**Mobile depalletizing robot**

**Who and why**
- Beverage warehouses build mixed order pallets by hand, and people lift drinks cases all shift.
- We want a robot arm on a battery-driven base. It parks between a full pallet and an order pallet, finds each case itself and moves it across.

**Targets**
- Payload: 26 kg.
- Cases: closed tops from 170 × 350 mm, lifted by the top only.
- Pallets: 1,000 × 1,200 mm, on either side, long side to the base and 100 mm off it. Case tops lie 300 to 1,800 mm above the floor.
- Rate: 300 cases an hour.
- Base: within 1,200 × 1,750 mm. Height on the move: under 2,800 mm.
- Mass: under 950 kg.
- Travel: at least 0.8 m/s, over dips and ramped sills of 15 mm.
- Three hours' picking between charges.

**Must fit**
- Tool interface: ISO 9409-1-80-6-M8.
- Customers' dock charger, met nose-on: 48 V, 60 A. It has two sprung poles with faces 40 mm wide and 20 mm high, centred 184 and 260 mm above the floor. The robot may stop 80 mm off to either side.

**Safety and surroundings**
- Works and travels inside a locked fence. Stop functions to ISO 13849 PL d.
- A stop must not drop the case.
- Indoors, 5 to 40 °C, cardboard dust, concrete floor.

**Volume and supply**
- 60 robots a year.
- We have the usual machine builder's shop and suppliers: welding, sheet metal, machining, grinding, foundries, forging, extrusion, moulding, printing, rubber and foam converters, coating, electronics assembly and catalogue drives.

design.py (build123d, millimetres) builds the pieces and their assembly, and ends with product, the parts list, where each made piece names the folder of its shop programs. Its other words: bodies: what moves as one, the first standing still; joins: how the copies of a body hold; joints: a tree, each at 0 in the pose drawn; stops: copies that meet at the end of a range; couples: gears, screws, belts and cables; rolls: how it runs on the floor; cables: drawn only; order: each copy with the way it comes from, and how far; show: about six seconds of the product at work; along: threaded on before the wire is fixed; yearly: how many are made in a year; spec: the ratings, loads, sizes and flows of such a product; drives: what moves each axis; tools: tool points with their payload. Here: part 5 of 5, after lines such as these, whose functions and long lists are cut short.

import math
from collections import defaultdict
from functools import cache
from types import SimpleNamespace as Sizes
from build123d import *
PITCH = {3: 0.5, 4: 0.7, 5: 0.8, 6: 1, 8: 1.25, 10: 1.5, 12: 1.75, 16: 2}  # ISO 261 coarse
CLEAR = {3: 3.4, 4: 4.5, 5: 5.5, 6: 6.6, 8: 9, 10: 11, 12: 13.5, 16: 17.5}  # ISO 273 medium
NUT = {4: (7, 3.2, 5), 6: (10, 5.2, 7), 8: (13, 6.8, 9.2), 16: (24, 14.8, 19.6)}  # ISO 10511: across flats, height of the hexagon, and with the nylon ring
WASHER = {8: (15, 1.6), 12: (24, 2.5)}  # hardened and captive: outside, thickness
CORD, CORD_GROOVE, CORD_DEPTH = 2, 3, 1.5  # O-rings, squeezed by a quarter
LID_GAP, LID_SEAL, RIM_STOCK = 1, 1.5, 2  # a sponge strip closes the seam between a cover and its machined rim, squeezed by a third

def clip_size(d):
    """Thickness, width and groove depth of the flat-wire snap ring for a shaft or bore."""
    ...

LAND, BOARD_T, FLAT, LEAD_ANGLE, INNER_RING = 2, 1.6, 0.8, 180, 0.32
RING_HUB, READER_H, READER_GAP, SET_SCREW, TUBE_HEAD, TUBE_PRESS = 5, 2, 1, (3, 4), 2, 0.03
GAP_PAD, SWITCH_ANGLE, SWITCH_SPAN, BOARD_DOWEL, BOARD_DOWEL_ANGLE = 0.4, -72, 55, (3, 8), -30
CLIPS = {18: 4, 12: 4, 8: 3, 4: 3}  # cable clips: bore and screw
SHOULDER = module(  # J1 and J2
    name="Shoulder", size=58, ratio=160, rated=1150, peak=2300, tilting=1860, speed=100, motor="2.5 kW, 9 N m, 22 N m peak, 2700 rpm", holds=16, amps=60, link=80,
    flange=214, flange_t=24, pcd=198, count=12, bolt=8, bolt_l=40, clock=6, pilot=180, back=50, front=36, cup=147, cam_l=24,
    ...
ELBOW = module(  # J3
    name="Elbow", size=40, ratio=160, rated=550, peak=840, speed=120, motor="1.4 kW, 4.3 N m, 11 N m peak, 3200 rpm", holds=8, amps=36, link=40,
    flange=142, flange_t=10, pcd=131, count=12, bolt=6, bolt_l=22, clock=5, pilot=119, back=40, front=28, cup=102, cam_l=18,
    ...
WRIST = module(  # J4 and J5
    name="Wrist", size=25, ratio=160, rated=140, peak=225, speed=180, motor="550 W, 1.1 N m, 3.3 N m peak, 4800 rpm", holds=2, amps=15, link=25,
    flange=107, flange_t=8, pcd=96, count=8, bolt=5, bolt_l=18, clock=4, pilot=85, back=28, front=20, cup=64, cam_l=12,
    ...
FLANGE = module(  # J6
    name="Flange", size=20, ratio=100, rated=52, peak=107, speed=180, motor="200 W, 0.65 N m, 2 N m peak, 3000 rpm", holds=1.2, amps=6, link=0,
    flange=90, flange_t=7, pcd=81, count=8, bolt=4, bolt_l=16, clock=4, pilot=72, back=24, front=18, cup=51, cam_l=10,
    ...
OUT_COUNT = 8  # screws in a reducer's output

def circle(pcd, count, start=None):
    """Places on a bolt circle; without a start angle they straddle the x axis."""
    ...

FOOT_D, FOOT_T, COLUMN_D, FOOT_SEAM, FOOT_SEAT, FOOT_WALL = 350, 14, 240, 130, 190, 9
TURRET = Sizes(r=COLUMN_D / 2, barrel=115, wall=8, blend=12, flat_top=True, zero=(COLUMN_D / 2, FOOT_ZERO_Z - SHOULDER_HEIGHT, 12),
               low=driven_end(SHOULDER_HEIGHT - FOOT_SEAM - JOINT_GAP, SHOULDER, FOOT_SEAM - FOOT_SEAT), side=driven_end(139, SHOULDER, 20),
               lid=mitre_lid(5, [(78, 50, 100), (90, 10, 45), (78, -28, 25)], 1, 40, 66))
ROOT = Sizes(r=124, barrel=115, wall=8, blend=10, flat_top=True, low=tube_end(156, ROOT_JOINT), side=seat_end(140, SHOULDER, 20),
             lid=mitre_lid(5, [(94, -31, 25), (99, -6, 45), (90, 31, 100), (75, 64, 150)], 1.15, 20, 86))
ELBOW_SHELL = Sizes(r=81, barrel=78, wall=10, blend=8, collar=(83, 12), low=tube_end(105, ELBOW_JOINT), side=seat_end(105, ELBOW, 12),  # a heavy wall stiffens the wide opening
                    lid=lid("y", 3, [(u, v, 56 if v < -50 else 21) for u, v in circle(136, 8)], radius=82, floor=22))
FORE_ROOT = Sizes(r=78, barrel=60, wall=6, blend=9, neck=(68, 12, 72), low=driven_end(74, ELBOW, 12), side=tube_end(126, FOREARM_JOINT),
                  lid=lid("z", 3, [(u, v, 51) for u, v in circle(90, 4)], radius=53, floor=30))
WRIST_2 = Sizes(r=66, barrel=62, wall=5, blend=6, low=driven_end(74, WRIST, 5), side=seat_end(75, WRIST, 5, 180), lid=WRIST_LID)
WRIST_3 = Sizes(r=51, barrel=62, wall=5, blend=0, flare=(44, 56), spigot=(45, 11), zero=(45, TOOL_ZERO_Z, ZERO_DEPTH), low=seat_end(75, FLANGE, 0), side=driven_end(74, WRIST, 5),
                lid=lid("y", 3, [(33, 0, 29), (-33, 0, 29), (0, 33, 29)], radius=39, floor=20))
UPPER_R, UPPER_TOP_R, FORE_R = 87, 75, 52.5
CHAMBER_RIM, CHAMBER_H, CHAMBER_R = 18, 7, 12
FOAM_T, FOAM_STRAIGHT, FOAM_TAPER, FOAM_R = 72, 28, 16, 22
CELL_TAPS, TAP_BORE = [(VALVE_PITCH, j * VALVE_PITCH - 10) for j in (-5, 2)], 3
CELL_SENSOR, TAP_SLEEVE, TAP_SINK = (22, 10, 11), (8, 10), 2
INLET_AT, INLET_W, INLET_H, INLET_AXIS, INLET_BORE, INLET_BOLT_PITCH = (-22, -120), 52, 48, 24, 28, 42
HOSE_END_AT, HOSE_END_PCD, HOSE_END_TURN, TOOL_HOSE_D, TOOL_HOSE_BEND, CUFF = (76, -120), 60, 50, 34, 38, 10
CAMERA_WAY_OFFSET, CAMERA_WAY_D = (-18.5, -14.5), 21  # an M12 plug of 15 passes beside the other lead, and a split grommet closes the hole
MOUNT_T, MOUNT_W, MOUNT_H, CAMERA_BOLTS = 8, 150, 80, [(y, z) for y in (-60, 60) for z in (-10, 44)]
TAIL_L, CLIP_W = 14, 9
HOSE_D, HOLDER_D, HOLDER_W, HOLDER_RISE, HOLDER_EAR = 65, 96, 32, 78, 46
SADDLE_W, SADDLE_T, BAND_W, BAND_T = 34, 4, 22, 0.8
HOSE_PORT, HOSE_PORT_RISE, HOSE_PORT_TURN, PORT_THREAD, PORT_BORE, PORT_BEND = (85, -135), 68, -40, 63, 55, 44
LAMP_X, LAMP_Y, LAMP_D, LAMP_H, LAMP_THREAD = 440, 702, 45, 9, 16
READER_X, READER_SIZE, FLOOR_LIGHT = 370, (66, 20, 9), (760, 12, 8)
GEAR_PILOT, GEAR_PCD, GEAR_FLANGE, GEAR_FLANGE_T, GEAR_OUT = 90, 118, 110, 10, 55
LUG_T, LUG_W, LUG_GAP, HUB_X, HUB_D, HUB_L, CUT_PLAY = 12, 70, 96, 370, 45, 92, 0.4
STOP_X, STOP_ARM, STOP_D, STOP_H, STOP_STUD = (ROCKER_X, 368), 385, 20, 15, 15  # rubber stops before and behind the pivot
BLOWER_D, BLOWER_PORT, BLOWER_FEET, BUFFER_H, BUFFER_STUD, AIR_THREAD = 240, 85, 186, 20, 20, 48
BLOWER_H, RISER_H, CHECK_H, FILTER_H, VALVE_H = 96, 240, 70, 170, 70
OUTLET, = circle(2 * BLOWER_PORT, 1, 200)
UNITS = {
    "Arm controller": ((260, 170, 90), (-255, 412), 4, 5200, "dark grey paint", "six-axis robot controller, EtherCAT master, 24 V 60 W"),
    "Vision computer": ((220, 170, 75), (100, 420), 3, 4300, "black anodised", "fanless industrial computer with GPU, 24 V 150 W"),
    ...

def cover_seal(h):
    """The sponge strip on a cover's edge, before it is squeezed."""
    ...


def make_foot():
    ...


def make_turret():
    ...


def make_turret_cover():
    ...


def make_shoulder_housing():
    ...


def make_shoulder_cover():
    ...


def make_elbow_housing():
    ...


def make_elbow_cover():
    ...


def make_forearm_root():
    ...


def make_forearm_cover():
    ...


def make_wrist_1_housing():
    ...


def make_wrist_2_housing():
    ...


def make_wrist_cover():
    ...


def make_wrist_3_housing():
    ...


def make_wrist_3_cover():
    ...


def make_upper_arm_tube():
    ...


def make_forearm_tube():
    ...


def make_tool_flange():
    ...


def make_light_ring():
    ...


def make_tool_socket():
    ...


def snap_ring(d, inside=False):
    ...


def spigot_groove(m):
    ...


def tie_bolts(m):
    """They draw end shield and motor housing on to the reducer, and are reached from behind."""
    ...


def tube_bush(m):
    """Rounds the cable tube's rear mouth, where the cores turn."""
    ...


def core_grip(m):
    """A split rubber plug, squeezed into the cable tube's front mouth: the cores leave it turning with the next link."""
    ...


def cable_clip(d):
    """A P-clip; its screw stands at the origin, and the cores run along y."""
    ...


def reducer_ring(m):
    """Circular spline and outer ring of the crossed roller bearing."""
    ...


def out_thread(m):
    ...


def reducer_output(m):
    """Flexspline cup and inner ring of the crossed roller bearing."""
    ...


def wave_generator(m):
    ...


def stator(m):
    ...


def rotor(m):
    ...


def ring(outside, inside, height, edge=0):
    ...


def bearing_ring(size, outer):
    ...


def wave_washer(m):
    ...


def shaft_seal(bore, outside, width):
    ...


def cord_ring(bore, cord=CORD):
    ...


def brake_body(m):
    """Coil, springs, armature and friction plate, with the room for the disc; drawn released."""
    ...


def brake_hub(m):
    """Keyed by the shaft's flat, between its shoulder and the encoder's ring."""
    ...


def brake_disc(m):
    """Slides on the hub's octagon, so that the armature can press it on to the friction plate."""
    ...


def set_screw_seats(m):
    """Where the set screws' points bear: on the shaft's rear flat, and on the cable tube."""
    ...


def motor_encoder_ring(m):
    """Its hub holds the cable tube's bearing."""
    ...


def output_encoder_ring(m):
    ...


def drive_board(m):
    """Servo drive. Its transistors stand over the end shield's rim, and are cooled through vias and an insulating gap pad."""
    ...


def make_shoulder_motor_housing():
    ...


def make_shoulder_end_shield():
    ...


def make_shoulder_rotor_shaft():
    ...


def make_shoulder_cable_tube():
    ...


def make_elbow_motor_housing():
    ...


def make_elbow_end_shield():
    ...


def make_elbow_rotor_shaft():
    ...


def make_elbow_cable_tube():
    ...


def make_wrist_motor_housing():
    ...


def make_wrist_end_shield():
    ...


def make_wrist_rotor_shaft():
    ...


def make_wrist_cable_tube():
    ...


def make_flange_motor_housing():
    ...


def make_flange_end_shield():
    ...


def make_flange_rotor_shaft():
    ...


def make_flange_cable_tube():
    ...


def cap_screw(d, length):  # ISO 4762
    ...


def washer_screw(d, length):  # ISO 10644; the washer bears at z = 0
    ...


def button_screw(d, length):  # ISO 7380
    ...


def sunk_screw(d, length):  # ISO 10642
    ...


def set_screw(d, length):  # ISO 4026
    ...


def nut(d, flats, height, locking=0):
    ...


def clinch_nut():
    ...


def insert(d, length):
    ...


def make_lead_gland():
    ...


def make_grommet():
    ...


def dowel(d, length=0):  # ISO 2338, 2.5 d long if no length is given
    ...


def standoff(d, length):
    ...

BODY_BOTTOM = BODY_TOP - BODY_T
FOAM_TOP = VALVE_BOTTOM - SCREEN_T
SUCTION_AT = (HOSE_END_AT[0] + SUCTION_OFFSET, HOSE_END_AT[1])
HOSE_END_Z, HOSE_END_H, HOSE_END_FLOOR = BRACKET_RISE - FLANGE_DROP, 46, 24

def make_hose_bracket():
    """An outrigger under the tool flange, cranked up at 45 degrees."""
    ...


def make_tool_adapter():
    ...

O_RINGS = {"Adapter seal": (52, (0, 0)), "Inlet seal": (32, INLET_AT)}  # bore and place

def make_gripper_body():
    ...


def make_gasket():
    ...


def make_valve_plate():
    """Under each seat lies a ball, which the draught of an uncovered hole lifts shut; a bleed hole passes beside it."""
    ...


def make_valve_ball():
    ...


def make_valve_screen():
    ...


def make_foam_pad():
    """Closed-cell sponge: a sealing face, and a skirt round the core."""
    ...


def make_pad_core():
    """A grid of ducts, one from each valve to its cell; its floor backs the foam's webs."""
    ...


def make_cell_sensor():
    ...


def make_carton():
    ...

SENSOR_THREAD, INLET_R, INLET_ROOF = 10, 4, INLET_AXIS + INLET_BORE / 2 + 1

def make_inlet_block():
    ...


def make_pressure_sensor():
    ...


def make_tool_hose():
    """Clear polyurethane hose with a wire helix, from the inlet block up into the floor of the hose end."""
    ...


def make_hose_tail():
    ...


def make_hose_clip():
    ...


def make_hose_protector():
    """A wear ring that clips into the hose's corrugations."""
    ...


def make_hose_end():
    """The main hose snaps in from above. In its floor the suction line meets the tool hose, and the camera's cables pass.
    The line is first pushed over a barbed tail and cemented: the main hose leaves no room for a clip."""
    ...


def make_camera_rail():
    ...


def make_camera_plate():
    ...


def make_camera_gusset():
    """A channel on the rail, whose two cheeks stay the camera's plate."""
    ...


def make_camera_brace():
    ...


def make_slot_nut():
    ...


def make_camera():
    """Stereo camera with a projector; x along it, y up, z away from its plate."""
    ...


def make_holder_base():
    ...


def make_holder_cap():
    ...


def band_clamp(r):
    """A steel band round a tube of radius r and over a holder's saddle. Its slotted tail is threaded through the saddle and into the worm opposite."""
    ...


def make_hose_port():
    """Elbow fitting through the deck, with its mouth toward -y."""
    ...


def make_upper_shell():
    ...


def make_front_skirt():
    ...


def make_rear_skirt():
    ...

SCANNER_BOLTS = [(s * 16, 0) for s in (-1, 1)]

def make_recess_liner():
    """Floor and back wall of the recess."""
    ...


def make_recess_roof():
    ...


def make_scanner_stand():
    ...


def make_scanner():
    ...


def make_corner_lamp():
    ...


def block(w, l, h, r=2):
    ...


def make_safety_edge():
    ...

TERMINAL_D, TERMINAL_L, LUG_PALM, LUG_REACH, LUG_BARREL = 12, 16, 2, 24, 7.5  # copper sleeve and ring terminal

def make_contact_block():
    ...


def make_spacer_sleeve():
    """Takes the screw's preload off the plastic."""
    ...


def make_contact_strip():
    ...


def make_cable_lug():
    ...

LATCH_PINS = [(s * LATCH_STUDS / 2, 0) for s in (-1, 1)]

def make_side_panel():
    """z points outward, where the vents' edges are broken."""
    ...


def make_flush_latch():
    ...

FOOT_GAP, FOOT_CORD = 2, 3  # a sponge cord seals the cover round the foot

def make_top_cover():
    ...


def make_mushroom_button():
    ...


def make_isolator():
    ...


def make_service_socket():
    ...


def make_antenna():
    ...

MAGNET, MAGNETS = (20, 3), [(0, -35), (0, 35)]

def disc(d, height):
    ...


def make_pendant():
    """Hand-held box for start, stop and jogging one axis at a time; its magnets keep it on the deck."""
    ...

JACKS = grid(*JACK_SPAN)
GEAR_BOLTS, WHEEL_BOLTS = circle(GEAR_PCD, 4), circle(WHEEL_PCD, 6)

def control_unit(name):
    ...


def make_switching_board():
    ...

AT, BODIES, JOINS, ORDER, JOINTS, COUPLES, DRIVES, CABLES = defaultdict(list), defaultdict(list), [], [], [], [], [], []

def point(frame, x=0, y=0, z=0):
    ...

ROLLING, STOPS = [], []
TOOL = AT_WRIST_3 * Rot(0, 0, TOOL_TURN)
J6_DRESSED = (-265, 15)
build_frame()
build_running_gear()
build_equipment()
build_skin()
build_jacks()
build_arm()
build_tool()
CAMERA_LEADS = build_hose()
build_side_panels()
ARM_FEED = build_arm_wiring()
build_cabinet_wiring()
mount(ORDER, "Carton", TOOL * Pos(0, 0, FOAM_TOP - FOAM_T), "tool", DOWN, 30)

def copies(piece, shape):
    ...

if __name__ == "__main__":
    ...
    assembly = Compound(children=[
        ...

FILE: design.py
        *copies("Jack driver", control_unit("Jack driver")),  # Jack driver
        *copies("Brake chopper", control_unit("Brake chopper")),  # Brake chopper
        *copies("Distribution block", control_unit("Distribution block")),  # Distribution block
        *copies("Drive contactor", control_unit("Drive contactor")),  # Drive contactor
        *copies("Drive fuses", control_unit("Drive fuses")),  # Drive fuses
        *copies("Terminal strip", control_unit("Terminal strip")),  # Terminal strip
        *copies("Main fuse", control_unit("Main fuse")),  # Main fuse
        *copies("Charge contactor", control_unit("Charge contactor")),  # Charge contactor
        *copies("Switching board", make_switching_board()),  # Switching board
        *copies("Floor light", block(*FLOOR_LIGHT)),  # Floor light
        *copies("Upper shell", make_upper_shell()),  # Upper shell
        *copies("Recess roof", make_recess_roof()),  # Recess roof
        *copies("Recess liner", make_recess_liner()),  # Recess liner
        *copies("Front skirt", make_front_skirt()),  # Front skirt
        *copies("Clinch nut M6", clinch_nut()),  # Clinch nut M6
        *copies("Grommet", make_grommet()),  # Grommet
        *copies("Scanner stand", make_scanner_stand()),  # Scanner stand
        *copies("Scanner", make_scanner()),  # Scanner
        *copies("Corner lamp", make_corner_lamp()),  # Corner lamp
        *copies("Gland nut", nut(LAMP_THREAD, 22, 6)),  # Gland nut
        *copies("Dock sensor", block(*READER_SIZE)),  # Dock sensor
        *copies("Safety edge", make_safety_edge()),  # Safety edge
        *copies("Rear skirt", make_rear_skirt()),  # Rear skirt
        *copies("Contact block", make_contact_block()),  # Contact block
        *copies("Contact strip", make_contact_strip()),  # Contact strip
        *copies("Terminal sleeve", ring(TERMINAL_D, CLEAR[6], TERMINAL_L)),  # Terminal sleeve
        *copies("Spacer sleeve", make_spacer_sleeve()),  # Spacer sleeve
        *copies("Cable lug", make_cable_lug()),  # Cable lug
        *copies("Top cover", make_top_cover()),  # Top cover
        *copies("Hose port", make_hose_port()),  # Hose port
        *copies("Port nut", nut(PORT_THREAD, 75, 6)),  # Port nut
        *copies("Mushroom button", make_mushroom_button()),  # Mushroom button
        *copies("Panel nut", nut(22, 28, 6)),  # Panel nut
        *copies("Isolator", make_isolator()),  # Isolator
        *copies("Service socket", make_service_socket()),  # Service socket
        *copies("Antenna", make_antenna()),  # Antenna
        *copies("Lead gland", make_lead_gland()),  # Lead gland
        *copies("Pendant", make_pendant()),  # Pendant
        *copies("Pendant magnet", disc(*MAGNET)),  # Pendant magnet
        *copies("Shoulder motor housing", make_shoulder_motor_housing()),  # Shoulder motor housing
        *copies("Shoulder shaft seal", shaft_seal(*SHOULDER.seal)),  # Shoulder shaft seal
        *copies("Shoulder inner shaft seal", shaft_seal(*SHOULDER.inner_seal)),  # Shoulder inner shaft seal
        *copies("Shoulder spigot seal", cord_ring(spigot_groove(SHOULDER)[0])),  # Shoulder spigot seal
        *copies("Shoulder bore circlip", snap_ring(SHOULDER.bearing, True)),  # Shoulder bore circlip
        *copies("Shoulder shaft circlip", snap_ring(SHOULDER.shaft)),  # Shoulder shaft circlip
        *copies("Shoulder hub circlip", snap_ring(SHOULDER.hub)),  # Shoulder hub circlip
        *copies("Shoulder circular spline", reducer_ring(SHOULDER)),  # Shoulder circular spline
        *copies("Shoulder flexspline", reducer_output(SHOULDER)),  # Shoulder flexspline
        *copies("Shoulder wave generator", wave_generator(SHOULDER)),  # Shoulder wave generator
        *copies("Shoulder bearing outer ring", bearing_ring(SHOULDER.race, True)),  # Shoulder bearing outer ring
        *copies("Shoulder bearing inner ring", bearing_ring(SHOULDER.race, False)),  # Shoulder bearing inner ring
        *copies("Shoulder stator", stator(SHOULDER)),  # Shoulder stator
        *copies("Shoulder rotor shaft", make_shoulder_rotor_shaft()),  # Shoulder rotor shaft
        *copies("Shoulder rotor", rotor(SHOULDER)),  # Shoulder rotor
        *copies("Shoulder wave washer", wave_washer(SHOULDER)),  # Shoulder wave washer
        *copies("Shoulder end shield", make_shoulder_end_shield()),  # Shoulder end shield
        *copies("Shoulder lead grommet", ring(SHOULDER.lead, SHOULDER.lead - 0.9, SHOULDER.bearing_w + LAND)),  # Shoulder lead grommet
        *copies("Shoulder brake", brake_body(SHOULDER)),  # Shoulder brake
        *copies("Shoulder brake disc", brake_disc(SHOULDER)),  # Shoulder brake disc
        *copies("Shoulder brake hub", brake_hub(SHOULDER)),  # Shoulder brake hub
        *copies("Shoulder tube bearing outer ring", bearing_ring(SHOULDER.steady, True)),  # Shoulder tube bearing outer ring
        *copies("Shoulder tube bearing inner ring", bearing_ring(SHOULDER.steady, False)),  # Shoulder tube bearing inner ring
        *copies("Shoulder motor encoder ring", motor_encoder_ring(SHOULDER)),  # Shoulder motor encoder ring
        *copies("Shoulder cable tube", make_shoulder_cable_tube()),  # Shoulder cable tube
        *copies("Shoulder output encoder ring", output_encoder_ring(SHOULDER)),  # Shoulder output encoder ring
        *copies("Shoulder drive board", drive_board(SHOULDER)),  # Shoulder drive board
        *copies("Shoulder tube bush", tube_bush(SHOULDER)),  # Shoulder tube bush
        *copies("Shoulder core grip", core_grip(SHOULDER)),  # Shoulder core grip
        *copies("Elbow motor housing", make_elbow_motor_housing()),  # Elbow motor housing
        *copies("Elbow shaft seal", shaft_seal(*ELBOW.seal)),  # Elbow shaft seal
        *copies("Elbow inner shaft seal", shaft_seal(*ELBOW.inner_seal)),  # Elbow inner shaft seal
        *copies("Elbow spigot seal", cord_ring(spigot_groove(ELBOW)[0])),  # Elbow spigot seal
        *copies("Elbow bore circlip", snap_ring(ELBOW.bearing, True)),  # Elbow bore circlip
        *copies("Elbow shaft circlip", snap_ring(ELBOW.shaft)),  # Elbow shaft circlip
        *copies("Elbow hub circlip", snap_ring(ELBOW.hub)),  # Elbow hub circlip
        *copies("Elbow circular spline", reducer_ring(ELBOW)),  # Elbow circular spline
        *copies("Elbow flexspline", reducer_output(ELBOW)),  # Elbow flexspline
        *copies("Elbow wave generator", wave_generator(ELBOW)),  # Elbow wave generator
        *copies("Elbow bearing outer ring", bearing_ring(ELBOW.race, True)),  # Elbow bearing outer ring
        *copies("Elbow bearing inner ring", bearing_ring(ELBOW.race, False)),  # Elbow bearing inner ring
        *copies("Elbow stator", stator(ELBOW)),  # Elbow stator
        *copies("Elbow rotor shaft", make_elbow_rotor_shaft()),  # Elbow rotor shaft
        *copies("Elbow rotor", rotor(ELBOW)),  # Elbow rotor
        *copies("Elbow wave washer", wave_washer(ELBOW)),  # Elbow wave washer
        *copies("Elbow end shield", make_elbow_end_shield()),  # Elbow end shield
        *copies("Elbow lead grommet", ring(ELBOW.lead, ELBOW.lead - 0.9, ELBOW.bearing_w + LAND)),  # Elbow lead grommet
        *copies("Elbow brake", brake_body(ELBOW)),  # Elbow brake
        *copies("Elbow brake disc", brake_disc(ELBOW)),  # Elbow brake disc
        *copies("Elbow brake hub", brake_hub(ELBOW)),  # Elbow brake hub
        *copies("Elbow tube bearing outer ring", bearing_ring(ELBOW.steady, True)),  # Elbow tube bearing outer ring
        *copies("Elbow tube bearing inner ring", bearing_ring(ELBOW.steady, False)),  # Elbow tube bearing inner ring
        *copies("Elbow motor encoder ring", motor_encoder_ring(ELBOW)),  # Elbow motor encoder ring
        *copies("Elbow cable tube", make_elbow_cable_tube()),  # Elbow cable tube
        *copies("Elbow output encoder ring", output_encoder_ring(ELBOW)),  # Elbow output encoder ring
        *copies("Elbow drive board", drive_board(ELBOW)),  # Elbow drive board
        *copies("Elbow tube bush", tube_bush(ELBOW)),  # Elbow tube bush
        *copies("Elbow core grip", core_grip(ELBOW)),  # Elbow core grip
        *copies("Wrist motor housing", make_wrist_motor_housing()),  # Wrist motor housing
        *copies("Wrist shaft seal", shaft_seal(*WRIST.seal)),  # Wrist shaft seal
        *copies("Wrist inner shaft seal", shaft_seal(*WRIST.inner_seal)),  # Wrist inner shaft seal
        *copies("Wrist spigot seal", cord_ring(spigot_groove(WRIST)[0])),  # Wrist spigot seal
        *copies("Wrist bore circlip", snap_ring(WRIST.bearing, True)),  # Wrist bore circlip
        *copies("Wrist shaft circlip", snap_ring(WRIST.shaft)),  # Wrist shaft circlip
        *copies("Wrist hub circlip", snap_ring(WRIST.hub)),  # Wrist hub circlip
        *copies("Wrist circular spline", reducer_ring(WRIST)),  # Wrist circular spline
        *copies("Wrist flexspline", reducer_output(WRIST)),  # Wrist flexspline
        *copies("Wrist wave generator", wave_generator(WRIST)),  # Wrist wave generator
        *copies("Wrist bearing outer ring", bearing_ring(WRIST.race, True)),  # Wrist bearing outer ring
        *copies("Wrist bearing inner ring", bearing_ring(WRIST.race, False)),  # Wrist bearing inner ring
        *copies("Wrist stator", stator(WRIST)),  # Wrist stator
        *copies("Wrist rotor shaft", make_wrist_rotor_shaft()),  # Wrist rotor shaft
        *copies("Wrist rotor", rotor(WRIST)),  # Wrist rotor
        *copies("Wrist wave washer", wave_washer(WRIST)),  # Wrist wave washer
        *copies("Wrist end shield", make_wrist_end_shield()),  # Wrist end shield
        *copies("Wrist lead grommet", ring(WRIST.lead, WRIST.lead - 0.9, WRIST.bearing_w + LAND)),  # Wrist lead grommet
        *copies("Wrist brake", brake_body(WRIST)),  # Wrist brake
        *copies("Wrist brake disc", brake_disc(WRIST)),  # Wrist brake disc
        *copies("Wrist brake hub", brake_hub(WRIST)),  # Wrist brake hub
        *copies("Wrist tube bearing outer ring", bearing_ring(WRIST.steady, True)),  # Wrist tube bearing outer ring
        *copies("Wrist tube bearing inner ring", bearing_ring(WRIST.steady, False)),  # Wrist tube bearing inner ring
        *copies("Wrist motor encoder ring", motor_encoder_ring(WRIST)),  # Wrist motor encoder ring
        *copies("Wrist cable tube", make_wrist_cable_tube()),  # Wrist cable tube
        *copies("Wrist output encoder ring", output_encoder_ring(WRIST)),  # Wrist output encoder ring
        *copies("Wrist drive board", drive_board(WRIST)),  # Wrist drive board
        *copies("Wrist tube bush", tube_bush(WRIST)),  # Wrist tube bush
        *copies("Wrist core grip", core_grip(WRIST)),  # Wrist core grip
        *copies("Flange motor housing", make_flange_motor_housing()),  # Flange motor housing
        *copies("Flange shaft seal", shaft_seal(*FLANGE.seal)),  # Flange shaft seal
        *copies("Flange inner shaft seal", shaft_seal(*FLANGE.inner_seal)),  # Flange inner shaft seal
        *copies("Flange spigot seal", cord_ring(spigot_groove(FLANGE)[0])),  # Flange spigot seal
        *copies("Flange bore circlip", snap_ring(FLANGE.bearing, True)),  # Flange bore circlip
        *copies("Flange shaft circlip", snap_ring(FLANGE.shaft)),  # Flange shaft circlip
        *copies("Flange hub circlip", snap_ring(FLANGE.hub)),  # Flange hub circlip
        *copies("Flange circular spline", reducer_ring(FLANGE)),  # Flange circular spline
        *copies("Flange flexspline", reducer_output(FLANGE)),  # Flange flexspline
        *copies("Flange wave generator", wave_generator(FLANGE)),  # Flange wave generator
        *copies("Flange bearing outer ring", bearing_ring(FLANGE.race, True)),  # Flange bearing outer ring
        *copies("Flange bearing inner ring", bearing_ring(FLANGE.race, False)),  # Flange bearing inner ring
        *copies("Flange stator", stator(FLANGE)),  # Flange stator
        *copies("Flange rotor shaft", make_flange_rotor_shaft()),  # Flange rotor shaft
        *copies("Flange rotor", rotor(FLANGE)),  # Flange rotor
        *copies("Flange wave washer", wave_washer(FLANGE)),  # Flange wave washer
        *copies("Flange end shield", make_flange_end_shield()),  # Flange end shield
        *copies("Flange lead grommet", ring(FLANGE.lead, FLANGE.lead - 0.9, FLANGE.bearing_w + LAND)),  # Flange lead grommet
        *copies("Flange brake", brake_body(FLANGE)),  # Flange brake
        *copies("Flange brake disc", brake_disc(FLANGE)),  # Flange brake disc
        *copies("Flange brake hub", brake_hub(FLANGE)),  # Flange brake hub
        *copies("Flange tube bearing outer ring", bearing_ring(FLANGE.steady, True)),  # Flange tube bearing outer ring
        *copies("Flange tube bearing inner ring", bearing_ring(FLANGE.steady, False)),  # Flange tube bearing inner ring
        *copies("Flange motor encoder ring", motor_encoder_ring(FLANGE)),  # Flange motor encoder ring
        *copies("Flange cable tube", make_flange_cable_tube()),  # Flange cable tube
        *copies("Flange output encoder ring", output_encoder_ring(FLANGE)),  # Flange output encoder ring
        *copies("Flange drive board", drive_board(FLANGE)),  # Flange drive board
        *copies("Flange tube bush", tube_bush(FLANGE)),  # Flange tube bush
        *copies("Flange core grip", core_grip(FLANGE)),  # Flange core grip
        *copies("Board dowel", dowel(*BOARD_DOWEL)),  # Board dowel
        *copies("Cable clip 18", cable_clip(18)),  # Cable clip 18
        *copies("Cable clip 12", cable_clip(12)),  # Cable clip 12
        *copies("Cable clip 8", cable_clip(8)),  # Cable clip 8
        *copies("Cable clip 4", cable_clip(4)),  # Cable clip 4
        *copies("Foot", make_foot()),  # Foot
        *copies("Foot seal", cord_ring(FOOT_D, FOOT_CORD)),  # Foot seal
        *copies("Turret", make_turret()),  # Turret
        *copies("Upper arm tube", make_upper_arm_tube()),  # Upper arm tube
        *copies("Elbow housing", make_elbow_housing()),  # Elbow housing
        *copies("Shoulder housing", make_shoulder_housing()),  # Shoulder housing
        *copies("Forearm tube", make_forearm_tube()),  # Forearm tube
        *copies("Forearm root", make_forearm_root()),  # Forearm root
        *copies("Wrist 1 housing", make_wrist_1_housing()),  # Wrist 1 housing
        *copies("Wrist 2 housing", make_wrist_2_housing()),  # Wrist 2 housing
        *copies("Wrist 3 housing", make_wrist_3_housing()),  # Wrist 3 housing
        *copies("Tool flange", make_tool_flange()),  # Tool flange
        *copies("Light ring", make_light_ring()),  # Light ring
        *copies("Tool socket", make_tool_socket()),  # Tool socket
        *copies("Turret cover", make_turret_cover()),  # Turret cover
        *copies("Turret cover seal", cover_seal(TURRET)),  # Turret cover seal
        *copies("Shoulder cover", make_shoulder_cover()),  # Shoulder cover
        *copies("Shoulder cover seal", cover_seal(ROOT)),  # Shoulder cover seal
        *copies("Elbow cover", make_elbow_cover()),  # Elbow cover
        *copies("Elbow cover seal", cover_seal(ELBOW_SHELL)),  # Elbow cover seal
        *copies("Forearm cover", make_forearm_cover()),  # Forearm cover
        *copies("Forearm cover seal", cover_seal(FORE_ROOT)),  # Forearm cover seal
        *copies("Wrist cover", make_wrist_cover()),  # Wrist cover
        *copies("Wrist cover seal", cover_seal(WRIST_2)),  # Wrist cover seal

        *copies("Wrist 3 cover", make_wrist_3_cover()),  # Wrist 3 cover
        *copies("Wrist 3 cover seal", cover_seal(WRIST_3)),  # Wrist 3 cover seal
        *copies("Hose end", make_hose_end()),  # Hose end
        *copies("Insert M5", insert(5, 9)),  # Insert M5
        *copies("Hose bracket", make_hose_bracket()),  # Hose bracket
        *copies("Tool adapter", make_tool_adapter()),  # Tool adapter
        *copies("Camera rail", make_camera_rail()),  # Camera rail
        *copies("Camera plate", make_camera_plate()),  # Camera plate
        *copies("Camera gusset", make_camera_gusset()),  # Camera gusset
        *copies("Camera brace", make_camera_brace()),  # Camera brace
        *copies("Slot nut", make_slot_nut()),  # Slot nut
        *copies("Camera", make_camera()),  # Camera
        *copies("Gripper body", make_gripper_body()),  # Gripper body
        *copies("Adapter seal", cord_ring(O_RINGS["Adapter seal"][0])),  # Adapter seal
        *copies("Inlet seal", cord_ring(O_RINGS["Inlet seal"][0])),  # Inlet seal
        *copies("Inlet block", make_inlet_block()),  # Inlet block
        *copies("Pressure sensor", make_pressure_sensor()),  # Pressure sensor
        *copies("Cell sensor", make_cell_sensor()),  # Cell sensor
        *copies("Tap sleeve", ring(TAP_SLEEVE[0], TAP_BORE, TAP_SLEEVE[1])),  # Tap sleeve
        *copies("Tool hose", make_tool_hose()),  # Tool hose
        *copies("Hose tail", make_hose_tail()),  # Hose tail
        *copies("Hose clip", make_hose_clip()),  # Hose clip
        *copies("Hose protector", make_hose_protector()),  # Hose protector
        *copies("Valve plate", make_valve_plate()),  # Valve plate
        *copies("Valve ball", make_valve_ball()),  # Valve ball
        *copies("Valve screen", make_valve_screen()),  # Valve screen
        *copies("Pad core", make_pad_core()),  # Pad core
        *copies("Foam pad", make_foam_pad()),  # Foam pad
        *copies("Gasket", make_gasket()),  # Gasket
        *copies("Holder base", make_holder_base()),  # Holder base
        *copies("Insert M4", insert(4, 8)),  # Insert M4
        *copies("Large band", band_clamp(UPPER_R)),  # Large band
        *copies("Holder cap", make_holder_cap()),  # Holder cap
        *copies("Medium band", band_clamp(UPPER_TOP_R)),  # Medium band
        *copies("Small band", band_clamp(FORE_R)),  # Small band
        *copies("Side panel", make_side_panel()),  # Side panel
        *copies("Flush latch", make_flush_latch()),  # Flush latch
        *copies("Carton", make_carton()),  # Carton
        *copies("Sunk screw M12x40", sunk_screw(12, 40)),  # Sunk screw M12x40
        *copies("Dowel 10", dowel(10)),  # Dowel 10
        *copies("Screw M8x25", cap_screw(8, 25)),  # Screw M8x25
        *copies("Nut M16", nut(16, *NUT[16])),  # Nut M16
        *copies("Nut M8", nut(8, *NUT[8])),  # Nut M8
        *copies("Screw M8x16", cap_screw(8, 16)),  # Screw M8x16
        *copies("Screw M4x45", cap_screw(4, 45)),  # Screw M4x45
        *copies("Screw M4x6", cap_screw(4, 6)),  # Screw M4x6
        *copies("Standoff M3x10", standoff(3, 10)),  # Standoff M3x10
        *copies("Screw M3x6", cap_screw(3, 6)),  # Screw M3x6
        *copies("Screw M4x8", cap_screw(4, 8)),  # Screw M4x8
        *copies("Screw M3x8", cap_screw(3, 8)),  # Screw M3x8
        *copies("Button screw M4x10", button_screw(4, 10)),  # Button screw M4x10
        *copies("Nut M4", nut(4, *NUT[4])),  # Nut M4
        *copies("Screw M6x10", cap_screw(6, 10)),  # Screw M6x10
        *copies("Sunk screw M5x16", sunk_screw(5, 16)),  # Sunk screw M5x16
        *copies("Sunk screw M6x35", sunk_screw(6, 35)),  # Sunk screw M6x35
        *copies("Screw M6x22", cap_screw(6, 22)),  # Screw M6x22
        *copies("Nut M6", nut(6, *NUT[6])),  # Nut M6
        *copies("Button screw M4x8", button_screw(4, 8)),  # Button screw M4x8
        *copies("Screw M6x16", cap_screw(6, 16)),  # Screw M6x16
        *copies("Screw M4x22", cap_screw(4, 22)),  # Screw M4x22
        *copies("Screw M4x35", cap_screw(4, 35)),  # Screw M4x35
        *copies("Dowel 8", dowel(8)),  # Dowel 8
        *copies("Screw M5x12", cap_screw(5, 12)),  # Screw M5x12
        *copies("Dowel 6", dowel(6)),  # Dowel 6
        *copies("Screw M4x10", cap_screw(4, 10)),  # Screw M4x10
        *copies("Screw M4x12", cap_screw(4, 12)),  # Screw M4x12
        *copies("Screw M3x16", cap_screw(3, 16)),  # Screw M3x16
        *copies("Dowel 4", dowel(4)),  # Dowel 4
        *copies("Screw M3x10", cap_screw(3, 10)),  # Screw M3x10
        *copies("Screw M12x35", cap_screw(12, 35)),  # Screw M12x35
        *copies("Screw M8x30", cap_screw(8, 30)),  # Screw M8x30
        *copies("Washer screw M12x35", washer_screw(12, 35)),  # Washer screw M12x35
        *copies("Screw M10x30", cap_screw(10, 30)),  # Screw M10x30
        *copies("Screw M10x35", cap_screw(10, 35)),  # Screw M10x35
        *copies("Dowel 5", dowel(5)),  # Dowel 5
        *copies("Screw M6x25", cap_screw(6, 25)),  # Screw M6x25
        *copies("Screw M5x18", cap_screw(5, 18)),  # Screw M5x18
        *copies("Washer screw M8x25", washer_screw(8, 25)),  # Washer screw M8x25
        *copies("Screw M4x16", cap_screw(4, 16)),  # Screw M4x16
        *copies("Screw M5x22", cap_screw(5, 22)),  # Screw M5x22
        *copies("Standoff M5x25", standoff(5, 25)),  # Standoff M5x25
        *copies("Standoff M5x45", standoff(5, 45)),  # Standoff M5x45
        *copies("Standoff M5x100", standoff(5, 100)),  # Standoff M5x100
        *copies("Standoff M5x150", standoff(5, 150)),  # Standoff M5x150
        *copies("Sunk screw M8x25", sunk_screw(8, 25)),  # Sunk screw M8x25
        *copies("Screw M5x16", cap_screw(5, 16)),  # Screw M5x16
        *copies("Screw M5x55", cap_screw(5, 55)),  # Screw M5x55
        *copies("Screw M6x35", cap_screw(6, 35)),  # Screw M6x35
        *copies("Screw M5x20", cap_screw(5, 20)),  # Screw M5x20
        *copies("Screw M4x80", cap_screw(4, 80)),  # Screw M4x80
        *copies("Set screw M3x4", set_screw(3, 4)),  # Set screw M3x4
        *copies("Screw M4x70", cap_screw(4, 70)),  # Screw M4x70
        *copies("Screw M3x55", cap_screw(3, 55)),  # Screw M3x55
        *copies("Screw M3x50", cap_screw(3, 50)),  # Screw M3x50
        *copies("Screw M8x40", cap_screw(8, 40)),  # Screw M8x40
        *copies("Screw M6x12", cap_screw(6, 12)),  # Screw M6x12
    ])


# ================================================================ the product
def thread(d, places, z0, z1, male=False, pitch=None):
    return [{"male": male, "d": d, "pitch": pitch or PITCH[d], "from": [u, v, z0], "to": [u, v, z1]} for u, v in places]


def made(name, material, finish, **more):
    return {name: {"folder": name.lower().replace(" ", "_"), "material": material, "finish": finish, **more}}


def bought(name, what, finish, grams, material=None, **more):
    return {name: {"bought": what, "finish": finish, **({"grams": round(grams, 2)} if grams else {}), **({"material": material} if material else {}), **more}}


def module_pieces(m):
    n, g = m.name + " ", m.grams
    # The reducers are component sets of the high-torque series (195 across at size 58, 135 at size 40), which their maker houses to order with an output bearing: the stock units
    # are wider than this arm's barrels. Torques are the sets' own; flanges and lengths of reducer, motor and brake are estimates
    gear = f"strain wave reducer size {m.size}, {m.ratio} to 1, housed to order with crossed roller output bearing and lip seal, {m.rated} N m mean torque, {m.peak} peak"
    gear += f", rollers on {m.out} for a tilting moment of {m.tilting}" if m is SHOULDER else ""
    motor, brake = f"frameless servo motor {m.stator} x {m.stack}, 48 V, {m.motor}", f"spring-applied disc brake {m.holds} N m, 24 V, sliding disc on a hub of bore {m.hub}"
    race, steady = ("ball bearing {} 2RS, {} x {} x {}".format(number, *size) for number, size in ((m.bearing_no, m.race), (m.steady_no, m.steady)))
    taps = [[{"male": False, "d": SET_SCREW[0], "pitch": PITCH[SET_SCREW[0]], "from": point(plane.location, z=z), "to": point(plane.location, z=z + wall)}]
            for plane, z, wall in zip(set_screw_seats(m), (FLAT, 0), (4, 5))]
    drive = f"hollow-shaft servo drive board 48 V {m.amps} A, {3 * m.amps} A peak, 24 V logic, EtherCAT, STO, brake output, encoder readers, thermal gap pad" + f", {m.link} A fuse on its outlet" * bool(m.link)
    clips = [bought(n + name, f"flat-wire snap ring (circlip) {kind} {d} x {clip_size(d)[0]}", "blackened steel", None, "spring steel", flexible=True)
             for name, kind, d in (("bore circlip", "SB", m.bearing), ("shaft circlip", "SW", m.shaft), ("hub circlip", "SW", m.hub))]
    return {**made(n + "motor housing", ALUMINIUM, "aluminium"), **made(n + "end shield", ALUMINIUM, "aluminium"),
            **made(n + "rotor shaft", "alloy steel 42CrMo4", "bright steel"), **made(n + "cable tube", ALUMINIUM, "aluminium"),
            **bought(n + "circular spline", gear, "grey steel", g["ring"], "alloy steel", threads=thread(m.small, tie_bolts(m), m.z_wall, m.z_wall + m.tie_thread)),
            **bought(n + "flexspline", gear, "bright steel", g["output"], "alloy steel", threads=thread(m.out_bolt, circle(m.out_pcd, OUT_COUNT), m.front, m.front - out_thread(m))),
            **bought(n + "wave generator", gear, "bright steel", g["cam"], "bearing steel"),
            **bought(n + "stator", motor, "copper", g["stator"], "laminated silicon steel"), **bought(n + "rotor", motor, "nickel", g["rotor"], "steel ring with neodymium magnets"),
            **bought(n + "bearing outer ring", race, "bright steel", 0.65 * g["bearing"], "bearing steel"), **bought(n + "bearing inner ring", race, "bright steel", 0.35 * g["bearing"], "bearing steel"),
            **bought(n + "tube bearing outer ring", steady, "bright steel", 0.65 * g["steady"], "bearing steel"),
            **bought(n + "tube bearing inner ring", steady, "bright steel", 0.35 * g["steady"], "bearing steel"), **clips[0], **clips[1], **clips[2],
            **bought(n + "wave washer", f"wave spring washer for a bearing, {m.bearing - 0.4:g} x {m.wave[0]} x {m.wave[1]}, {m.wave[3]} N", "bright steel", None, "spring steel"),
            **bought(n + "shaft seal", "rotary shaft seal {} x {} x {}, NBR".format(*m.seal), "black rubber", m.seal_w, "rubber NBR"),
            **bought(n + "inner shaft seal", "rotary shaft seal {} x {} x {}, NBR".format(*m.inner_seal), "black rubber", m.inner_seal[0] / 10, "rubber NBR"),
            n + "spigot seal": {"bought": f"ORING {spigot_groove(m)[0]:g}x{CORD}"},
            **bought(n + "tube bush", f"push-in edge bush with rounded mouth for a bore of {m.tube - 2 * m.tube_wall:g}", "white plastic", None, "PA6"),
            **bought(n + "core grip", f"split rubber strain relief plug for a bore of {m.tube - 2 * m.tube_wall:g}", "black rubber", None, "rubber EPDM"),
            **bought(n + "lead grommet", f"silicone grommet sleeve {m.lead:g}", "white rubber", None, "silicone"),
            **bought(n + "brake", brake, "blackened steel", g["brake"], "steel"), **bought(n + "brake disc", brake, "steel", g["disc"], "steel"), **bought(n + "brake hub", brake, "steel", g["hub"], "steel"),
            **bought(n + "motor encoder ring", f"magnetic encoder ring {m.shaft + 14} on a hub, absolute 17 bit", "blackened steel", 1.5 * m.shaft, "steel", threads=taps[0]),
            **bought(n + "output encoder ring", f"magnetic encoder ring {m.tube + 10}, absolute 20 bit", "blackened steel", m.shaft / 2, "steel", threads=taps[1]),
            **bought(n + "drive board", drive, "#17407a plastic", g["drive"], "FR4")}


def fastener(name):
    """The catalogue entry of a screw, dowel or standoff, from its name."""
    kind, size = name.rsplit(" ", 1)
    if kind == "Dowel":
        return {"bought": f"ISO2338 {size}x{2.5 * int(size):g}"}
    d, length = map(int, size[1:].split("x"))
    if kind == "Washer screw":
        return {"bought": f"socket cap screw with captive hardened washer, ISO 10644 {size}, 12.9", "finish": "blackened steel", "material": "steel",
                "threads": thread(d, MIDDLE, 0, WASHER[d][1] - length, True)}
    if kind == "Standoff":
        return {"bought": f"male-female hexagon standoff {size} + {2 * d - 1}, steel", "finish": "zinc steel", "material": "steel",
                "threads": thread(d, [(0, 0)], 0, 1 - 2 * d, True) + thread(d, [(0, 0)], length, length - 2 * d)}
    return {"bought": {"Screw": "ISO4762 ", "Button screw": "ISO7380 ", "Sunk screw": "ISO10642 ", "Set screw": "ISO4026 "}[kind] + size, **({"finish": "blackened steel"} if kind != "Sunk screw" else {})}


ALUMINIUM, STEEL, SHEET, CASTING = "aluminium 6061-T6", "mild steel S235", "steel DC01", "aluminium A356"  # the foundry heat treats its castings to T6
ARM_PAINT, WHITE, FRAME_PAINT, MIDDLE = "#4d5d7c paint", "#e4e5e3 paint", "dark grey paint", [(0, 0)]
WHEEL_MOTOR, CASTOR = "servo gear motor 48 V 1 kW, 3.2 N m, 25 to 1 planetary gearbox, flange output, encoder and 24 V brake with hand release", "heavy swivel castor, top plate 100 x 85, 125 x 50 polyurethane, 500 kg"
JACK = "electric screw jack actuator 48 V 300 W, 4.5 kN, stroke 70, self-locking, with guided ram, rubber foot, limit switches and hand crank drive"
PIECES = {}
for entry in (
    *(made(name, CASTING, ARM_PAINT) for name in ("Foot", "Turret", "Shoulder housing", "Upper arm tube", "Elbow housing", "Forearm root", "Forearm tube", "Wrist 1 housing", "Wrist 2 housing", "Wrist 3 housing",
                                                   "Turret cover", "Shoulder cover")),
    *(made(name, "PA12", ARM_PAINT) for name in ("Elbow cover", "Forearm cover", "Wrist cover", "Wrist 3 cover")),
    *(module_pieces(m) for m in (SHOULDER, ELBOW, WRIST, FLANGE)),
    *(made(name, ALUMINIUM, "aluminium") for name in ("Tool flange", "Tool adapter", "Gripper body", "Valve plate", "Camera plate", "Camera brace")),
    *(made(name, "PA12", "black plastic") for name in ("Holder base", "Holder cap", "Hose end")), made("Pad core", "PA12", "black paint"),
    *(made(name, SHEET, WHITE) for name in ("Upper shell", "Front skirt", "Rear skirt", "Recess liner", "Recess roof", "Side panel", "Top cover", "Scanner stand")),
    *(made(name, STEEL, FRAME_PAINT) for name in ("Chassis plate", "Floor beam", "Tower post", "Tower head", "Corner post", "Sill", "Mid rail", "Top rail", "Cross rail", "Tie", "Backing bar",
                                                   "Pivot lug", "Rocker", "Rocker hub", "Castor pad", "Castor block")),
    *(made(name, "aluminium 5052-H32", "aluminium") for name in ("Hose bracket", "Camera gusset")), *(made(name, "galvanised steel DX51D", "zinc steel") for name in ("Shelf", "Cable tray")),
    made("Deck plate", STEEL, "zinc steel"), made("Fan duct", "foam", "black foam"),
    made("Camera rail", "aluminium 6063-T6", "aluminium"), made("Inlet block", ALUMINIUM, "#1673a8 anodised"), made("Gasket", "rubber EPDM", "black rubber"),
    made("Valve screen", "stainless steel 304", "stainless steel"), made("Foam pad", "foam", "black foam"), made("Switching board", "FR4", "green"),
    made("Contact block", "acetal (POM)", "#12903f plastic"), made("Contact strip", "copper", "copper"),
    bought("Light ring", "status light ring 24 V 2 W, silicone, bore 100, with a two-core lead", "#ead9a0 plastic", 12, "silicone"),
    bought("Tool socket", "M8 panel socket, 6 poles, with lead", "blackened steel", 6, "brass", threads=thread(8, MIDDLE, 0, -7, True, 1)),
    bought("Camera", "3D stereo camera with projector, 24 V 40 W, Gigabit Ethernet, IP65", "#6b6f70 paint", 2700, "aluminium", threads=thread(5, CAMERA_BOLTS, 0, 10)),
    bought("Pressure sensor", "vacuum pressure sensor -1 to 0 bar, 24 V, M10 x 1 with sealing ring", "brass", 55, "brass", threads=thread(SENSOR_THREAD, MIDDLE, 0, -9, True, 1)),
    bought("Cell sensor", "miniature vacuum sensor -1 to 0 bar, 24 V, M5 with sealing ring", "#1673a8 plastic", 8, "PBT-GF30", threads=thread(5, MIDDLE, 0, -6, True)),
    bought("Tap sleeve", "silicone tube {} x {}, cut to {}".format(TAP_SLEEVE[0], TAP_BORE, TAP_SLEEVE[1]), "white rubber", None, "silicone"),
    bought("Tool hose", "polyurethane suction hose 28 with wire helix", "#d9bfae plastic", 55, "TPU"),
    {name: {"bought": f"ORING {bore}x{CORD}"} for name, (bore, _) in O_RINGS.items()},
    bought("Valve ball", "stainless steel ball 5", "stainless steel", 0.51, "stainless steel 304", rattles=True),
    *(bought(name + " cover seal", f"self-adhesive EPDM sponge strip {width} x {LID_SEAL}", "black foam", None, "EPDM foam")
      for name, width in (("Turret", 5), ("Shoulder", 5), ("Elbow", 3), ("Forearm", 4), ("Wrist", 4), ("Wrist 3", 4))),
    bought("Foot seal", f"EPDM sponge cord {FOOT_CORD}", "black foam", None, "EPDM foam"),
    bought("Hose tail", "PVC hose tail 28 with cement spigot 32", "grey plastic", None, "PVC"),
    bought("Hose clip", f"worm-drive hose clip 25 to 40, band {CLIP_W}, stainless", "stainless steel", None, "stainless steel 304"),
    bought("Hose protector", f"clip-on wear ring for corrugated hose {HOSE_D}", "black plastic", 60, "PA6"),
    bought("Slot nut", "slot nut M6 for a slot of 8", "zinc steel", None, "steel", threads=thread(6, MIDDLE, -4, -10.5)),
    bought("Carton", "carton of drinks", "#e0506a paint", 4000, "card", prop=True),
    *(bought(name, f"heavy worm-drive band clamp {round(2 * r + 6)} x {BAND_W}, stainless", "stainless steel", round(1.1 * r + 40), "stainless steel 304", flexible=True) for name, r in (("Large band", UPPER_R), ("Medium band", UPPER_TOP_R), ("Small band", FORE_R))),
    bought("Hose port", f"swivel elbow fitting for corrugated hose {HOSE_D}, M63 x 1.5", "black plastic", 260, "PA6", threads=thread(PORT_THREAD, MIDDLE, 0, -16, True, 1.5)),
    *(bought(name, f"lock nut M{d} x 1.5", "nickel", None, "brass", threads=thread(d, MIDDLE, 0, 6, pitch=1.5)) for name, d in (("Port nut", PORT_THREAD), ("Panel nut", 22), ("Gland nut", LAMP_THREAD))),
    bought("Mushroom button", "latching mushroom emergency stop, M22, two NC channels, 24 V", "red plastic", 70, "PA6", threads=thread(22, MIDDLE, 0, -14, True, 1.5)),
    bought("Isolator", "battery isolator switch 48 V 250 A, two M10 studs, M63 barrel", "black plastic", 340, "PA6", threads=thread(PORT_THREAD, MIDDLE, 0, -14, True, 1.5)),
    bought("Service socket", "touch-proof two-pole charging socket 48 V 60 A with cap, M63 barrel", "black plastic", 220, "PA6", threads=thread(PORT_THREAD, MIDDLE, 0, -14, True, 1.5)),
    bought("Antenna", "rod antenna with two feeds, wireless LAN and safety radio, M16 bulkhead", "black plastic", 40, "PC", threads=thread(LAMP_THREAD, MIDDLE, 0, -14, True, 1.5)),
    bought("Pendant", "hand-held pendant with emergency stop, start, key switch, axis selector, jog keys and three-position enabling switch, with magnets, 24 V", "black plastic", 320, "ABS"), {"Pendant magnet": {"bought": "MAGNET 20x3"}},
    bought("Grommet", f"split push-in grommet for a hole of {CAMERA_WAY_D}", "black rubber", None, "rubber EPDM"), bought("Spacer sleeve", "flanged compression limiter for M6, 8.9 x 9", "zinc steel", None, "steel"),
    *(bought(f"Cable clip {d}", f"nylon P-clip {d} for M{bolt}", "black plastic", None, "PA6") for d, bolt in CLIPS.items()), {"Board dowel": {"bought": "ISO2338 {}x{}".format(*BOARD_DOWEL)}},
    bought("Fan guard", "finger guard for a 120 fan", "zinc steel", 30, "steel"),
    bought("Lead gland", "cable gland M16 x 1.5 with strain relief, for 5 mm", "black plastic", None, "PA6", threads=thread(LAMP_THREAD, MIDDLE, 0, -8, True, 1.5)),
    bought("Scanner", "2D navigation lidar with Ethernet data output, 24 V 4 W", "black plastic", 170, "PC", threads=thread(3, SCANNER_BOLTS, 0, 8)),
    bought("Corner lamp", "LED puck lamp, blue, 24 V 2 W, M16", "#3c3cff plastic", 30, "PC", threads=thread(LAMP_THREAD, MIDDLE, 0, -14, True, 1.5)),
    bought("Floor light", "LED strip light, green, 24 V 8 W", "#30e070 plastic", 90, "PC"), bought("Dock sensor", "infrared docking sensor 24 V", "#3434a0 plastic", 20, "PC"),
    bought("Safety edge", "pressure-sensitive safety edge 24 x 24 on a self-adhesive rail", "black rubber", 600, "rubber EPDM"),
    bought("Flush latch", "flush folding pull 92 x 56", "chrome", 130, "zinc", threads=thread(4, LATCH_PINS, 0, -8, True)),
    bought("Cable lug", "bare ring terminal 16 mm2, M6", "tin", 4.9, "copper"), bought("Terminal sleeve", "busbar spacer 12 x 6.6 x 16, copper", "copper", None, "copper"),
    bought("Wheel motor", WHEEL_MOTOR, "black paint", 9500, "steel"), bought("Wheel motor output", WHEEL_MOTOR, "bright steel", 1800, "steel", threads=thread(8, WHEEL_BOLTS, GEAR_OUT, GEAR_OUT - 16)),
    bought("Drive wheel", "flange-mounted drive wheel 250 x 70, polyurethane on cast iron, 1000 kg", "#3a2a22 plastic", 9800, "cast iron"),
    bought("Castor plate", CASTOR, "zinc steel", 700, "steel"), bought("Castor fork", CASTOR, "zinc steel", 750, "steel"), bought("Castor wheel", CASTOR, "black rubber", 1900, "cast iron"),
    bought("Jack", JACK, "black paint", 3600, "steel"), bought("Jack ram", JACK, "bright steel", 1300, "steel"),
    bought("Pivot bush", "flanged composite bush 20 x 23 x 21.5, flange 30", "tin", 19, "mild steel strip with sintered bronze and PTFE lining"),
    bought("Pivot screw", "shoulder screw ISO 7379 20 x 120, M16", "blackened steel", 385, "steel", threads=thread(16, MIDDLE, -LUG_GAP - 2 * LUG_T, -LUG_GAP - 2 * LUG_T - 22, True)),
    bought("Bump stop", "rubber stop buffer 20 x 15, one stud M6", "black rubber", 12, "rubber NR", threads=thread(6, MIDDLE, 0, STOP_STUD, True)),
    bought("Battery", "lithium iron phosphate battery 48 V 200 Ah, 10 kWh, with protection and thermistors", "#27466e paint", 105000, "steel"),
    bought("Blower", "two-stage side-channel vacuum blower 48 V 1.6 kW, 150 m3/h, -280 mbar, with variable-speed drive, enable input and relief valve", "grey paint", 19000, "aluminium",
           threads=thread(AIR_THREAD, [(0, -BLOWER_PORT)], RISER_H, RISER_H - 20, pitch=1.5) + thread(AIR_THREAD, [OUTLET], 0, 20, pitch=1.5)),
    bought("Silencer", "exhaust silencer for a side-channel blower, M48 x 1.5", "grey paint", 900, "steel", threads=thread(AIR_THREAD, MIDDLE, 0, 18, True, 1.5)),
    bought("Filter mat", "air filter mat G3, 10 thick, cut to size", "white plastic", 10, "polyester felt"),
    bought("Buffer", "rubber buffer mount 30 x 20 M8, two studs 20 mm", "black rubber", 50, "rubber NR",
           threads=thread(8, MIDDLE, 0, -BUFFER_STUD, True) + thread(8, MIDDLE, BUFFER_H, BUFFER_H + BUFFER_STUD, True)),
    bought("Air filter", "in-line vacuum filter, M48 x 1.5", "black paint", 1400, "steel", threads=thread(AIR_THREAD, MIDDLE, 0, -18, True, 1.5) + thread(AIR_THREAD, MIDDLE, FILTER_H, FILTER_H - 20, pitch=1.5)),
    bought("Non-return valve", "in-line vacuum non-return valve, M48 x 1.5, opens at 5 mbar", "aluminium", 380, "aluminium",
           threads=thread(AIR_THREAD, MIDDLE, 0, -18, True, 1.5) + thread(AIR_THREAD, MIDDLE, CHECK_H, CHECK_H - 20, pitch=1.5)),
    bought("Suction cuff", "screw-on cuff for suction hose 28, soft end of bore 28", "black rubber", None, "rubber EPDM"),
    bought("Release valve", "3/2 vacuum solenoid valve 24 V 12 W with hose tail 28; without power it passes the vacuum, and vents only when energised", "aluminium", 1900, "aluminium", threads=thread(AIR_THREAD, MIDDLE, 0, -18, True, 1.5)),
    bought("Fan", "axial fan 120 x 120 x 38, 24 V 7 W, 185 m3/h", "black plastic", 260, "PBT-GF30"),
    *(bought(name, what, finish, grams) for name, (*_, grams, finish, what) in UNITS.items()),
    *({f"Nut M{d}": {"bought": f"ISO10511 M{d}"}} for d in NUT), {"Clinch nut M6": {"bought": "CLINCH M6"}, "Insert M4": {"bought": "INSERT M4x8"}, "Insert M5": {"bought": "INSERT M5x9"}},
):
    PIECES.update(entry)
PIECES.update({name: fastener(name) for name in AT if name not in PIECES})

product = {
    "name": "Mobile depalletizing robot",
    "yearly": 60,
    "pieces": PIECES,
    "bodies": dict(BODIES),
    "joins": JOINS,  # screws of arm, gripper and running gear are also set with thread locker, which isn't listed
    "joints": JOINTS,
    "stops": STOPS,
    "couples": COUPLES,
    "drives": DRIVES,
    "tools": [{"on": "Foam pad-1", "at": point(TOOL, z=FOAM_TOP - FOAM_T), "payload_kg": 26}],
    "rolls": {"along": [0, 1, 0], "wheels": ROLLING},
    # Rails
    #   48 V, 200 A: battery > main fuse > isolator > distribution block (fused branches, and the return).
    #     Charging, 60 A, enters at the main fuse's stud on the battery's side of the isolator, so that the open isolator leaves all else dead, docked or not:
    #       contact strips > charge contactor (shut only when the dock sensor confirms) > 80 A fuse; service socket > 80 A fuse, which needs no 24 V and wakes a flat battery.
    #     Blower 35 A and converter 18 A hang on the block, so that the vacuum holds through a stop.
    #   48 V drive bus, 150 A: block > drive contactor > drive fuses: J1 63 A on 10 mm2, J2 onward 125 A on 25, wheel drive 80 A on 16, chopper 40 A on 6, jack driver 30 A on 4.
    #     Each board fuses the next strand: 80 A on 16 mm2, 40 A on 6, 25 A on 2.5. Arm, jacks and wheels never run together, and the controller caps the draw at 150 A.
    #   24 V, 30 A: converter > switching board > terminal strip > computers, safety controller and radio, switch, scanners, camera; switched on the board: valve, lamps, fans, charge coil.
    #     The board fuses each outlet: computers 15 A, sensors 4 A, the switched ones 2 A, and the feed of the signal cable 0.5 A.
    #     Converter > logic and brakes of the six joint boards (7.5 A) and of the wheel drive (3 A); these stay live through every stop.
    # Motors, brakes, encoders
    #   J1 to J6: each drive board feeds its stator and brake coil by short leads, and reads both encoder rings. The arm controller reaches the boards by EtherCAT in the third strand.
    #     J6's board also switches the light ring, and reads the pressure sensor and the two cell sensors through the tool socket.
    #   Wheels: one hybrid cable each (phases, brake, encoder) from the wheel drive, which the navigation controller commands; it gets both scans through the switch.
    #     A lever on each motor frees its brake, so that a dead robot can be towed once its jacks are wound up.
    #   Jacks: one cable each (motor, limit switches) from the jack driver, which the navigation controller commands. Each runs down until its current shows its share of the weight.
    # Vacuum
    #   Foam cells > pad core > ball valves > chamber > inlet block > tool hose > suction line > release valve > filter > non-return valve > blower > silencer, under the floor.
    #   The navigation controller sets the blower's speed. The safety controller holds its enable, and shuts the permit contact in the release valve's lead only at a set-down;
    #     so a reset of any computer keeps the grip. Without power the valve stays shut to the air, and the carton comes down as the cells leak, inside the locked fence.
    #   The grip is read under the ball valves: a cell sensor sees the chamber's vacuum only while a carton covers its cell, and both must, or the pick is tried again.
    # Stop circuit
    #   The robot works and travels inside a fence. The scanners only navigate; people are kept off on all sides by the fence, whose gate lock and stop button come by the safety radio.
    #   Gate, stop buttons, pendant, safety edges or a lost radio link > safety controller: the drives ramp down (category 1), then contactor and torque-off inputs open and the brakes close.
    #   The arm has torque only while the jack driver reports four feet down. The gate unlocks only at standstill; on request the carton is set down first.
    #   No control opens an arm brake with the torque off. To free someone, the pendant's key and enabling switch jog one chosen axis under power, at 250 mm/s at most:
    #     its brake opens only once its motor holds the load, and the other five stay shut.
    "cables": CABLES,
    "order": ORDER,
    "show": [
        {"move": {"J1": -45, "J2": -18, "J3": -32, "J4": 50, "J6": J6_DRESSED[1] - 5}, "seconds": 1.5},
        {"move": {"J1": -20, "J2": 0, "J3": 0, "J4": 0, "J5": 20, "J6": 0}, "seconds": 1},
        {"move": {"J1": 130, "J2": -5, "J3": -5, "J4": 10, "J5": 0, "J6": -60}, "seconds": 2},
        {"move": {"J2": -38, "J3": -22, "J4": 60, "J6": -90}, "seconds": 1},
        {"move": {"J1": 0, "J2": 0, "J3": 0, "J4": 0, "J6": 0}, "seconds": 1.5},
        {"move": {f"jack {k}": 20 for k in range(1, len(JACKS) + 1)}, "seconds": 1},
        {"move": {"roll": -300}, "seconds": 1},
    ],
    "spec": {"grams": 810000, "volts": 48,
             "size": [None, None, 2450], "mates": [["Tool flange-1", "PCD 80"]],
             "flows": [{"of": "air", "bar": 0.28, "in": point(TOOL, *INLET_AT, BODY_BOTTOM + CHAMBER_H / 2), "out": point(TOOL, *SUCTION_AT, HOSE_END_Z + CUFF + 2), "bore": 24}]},
}
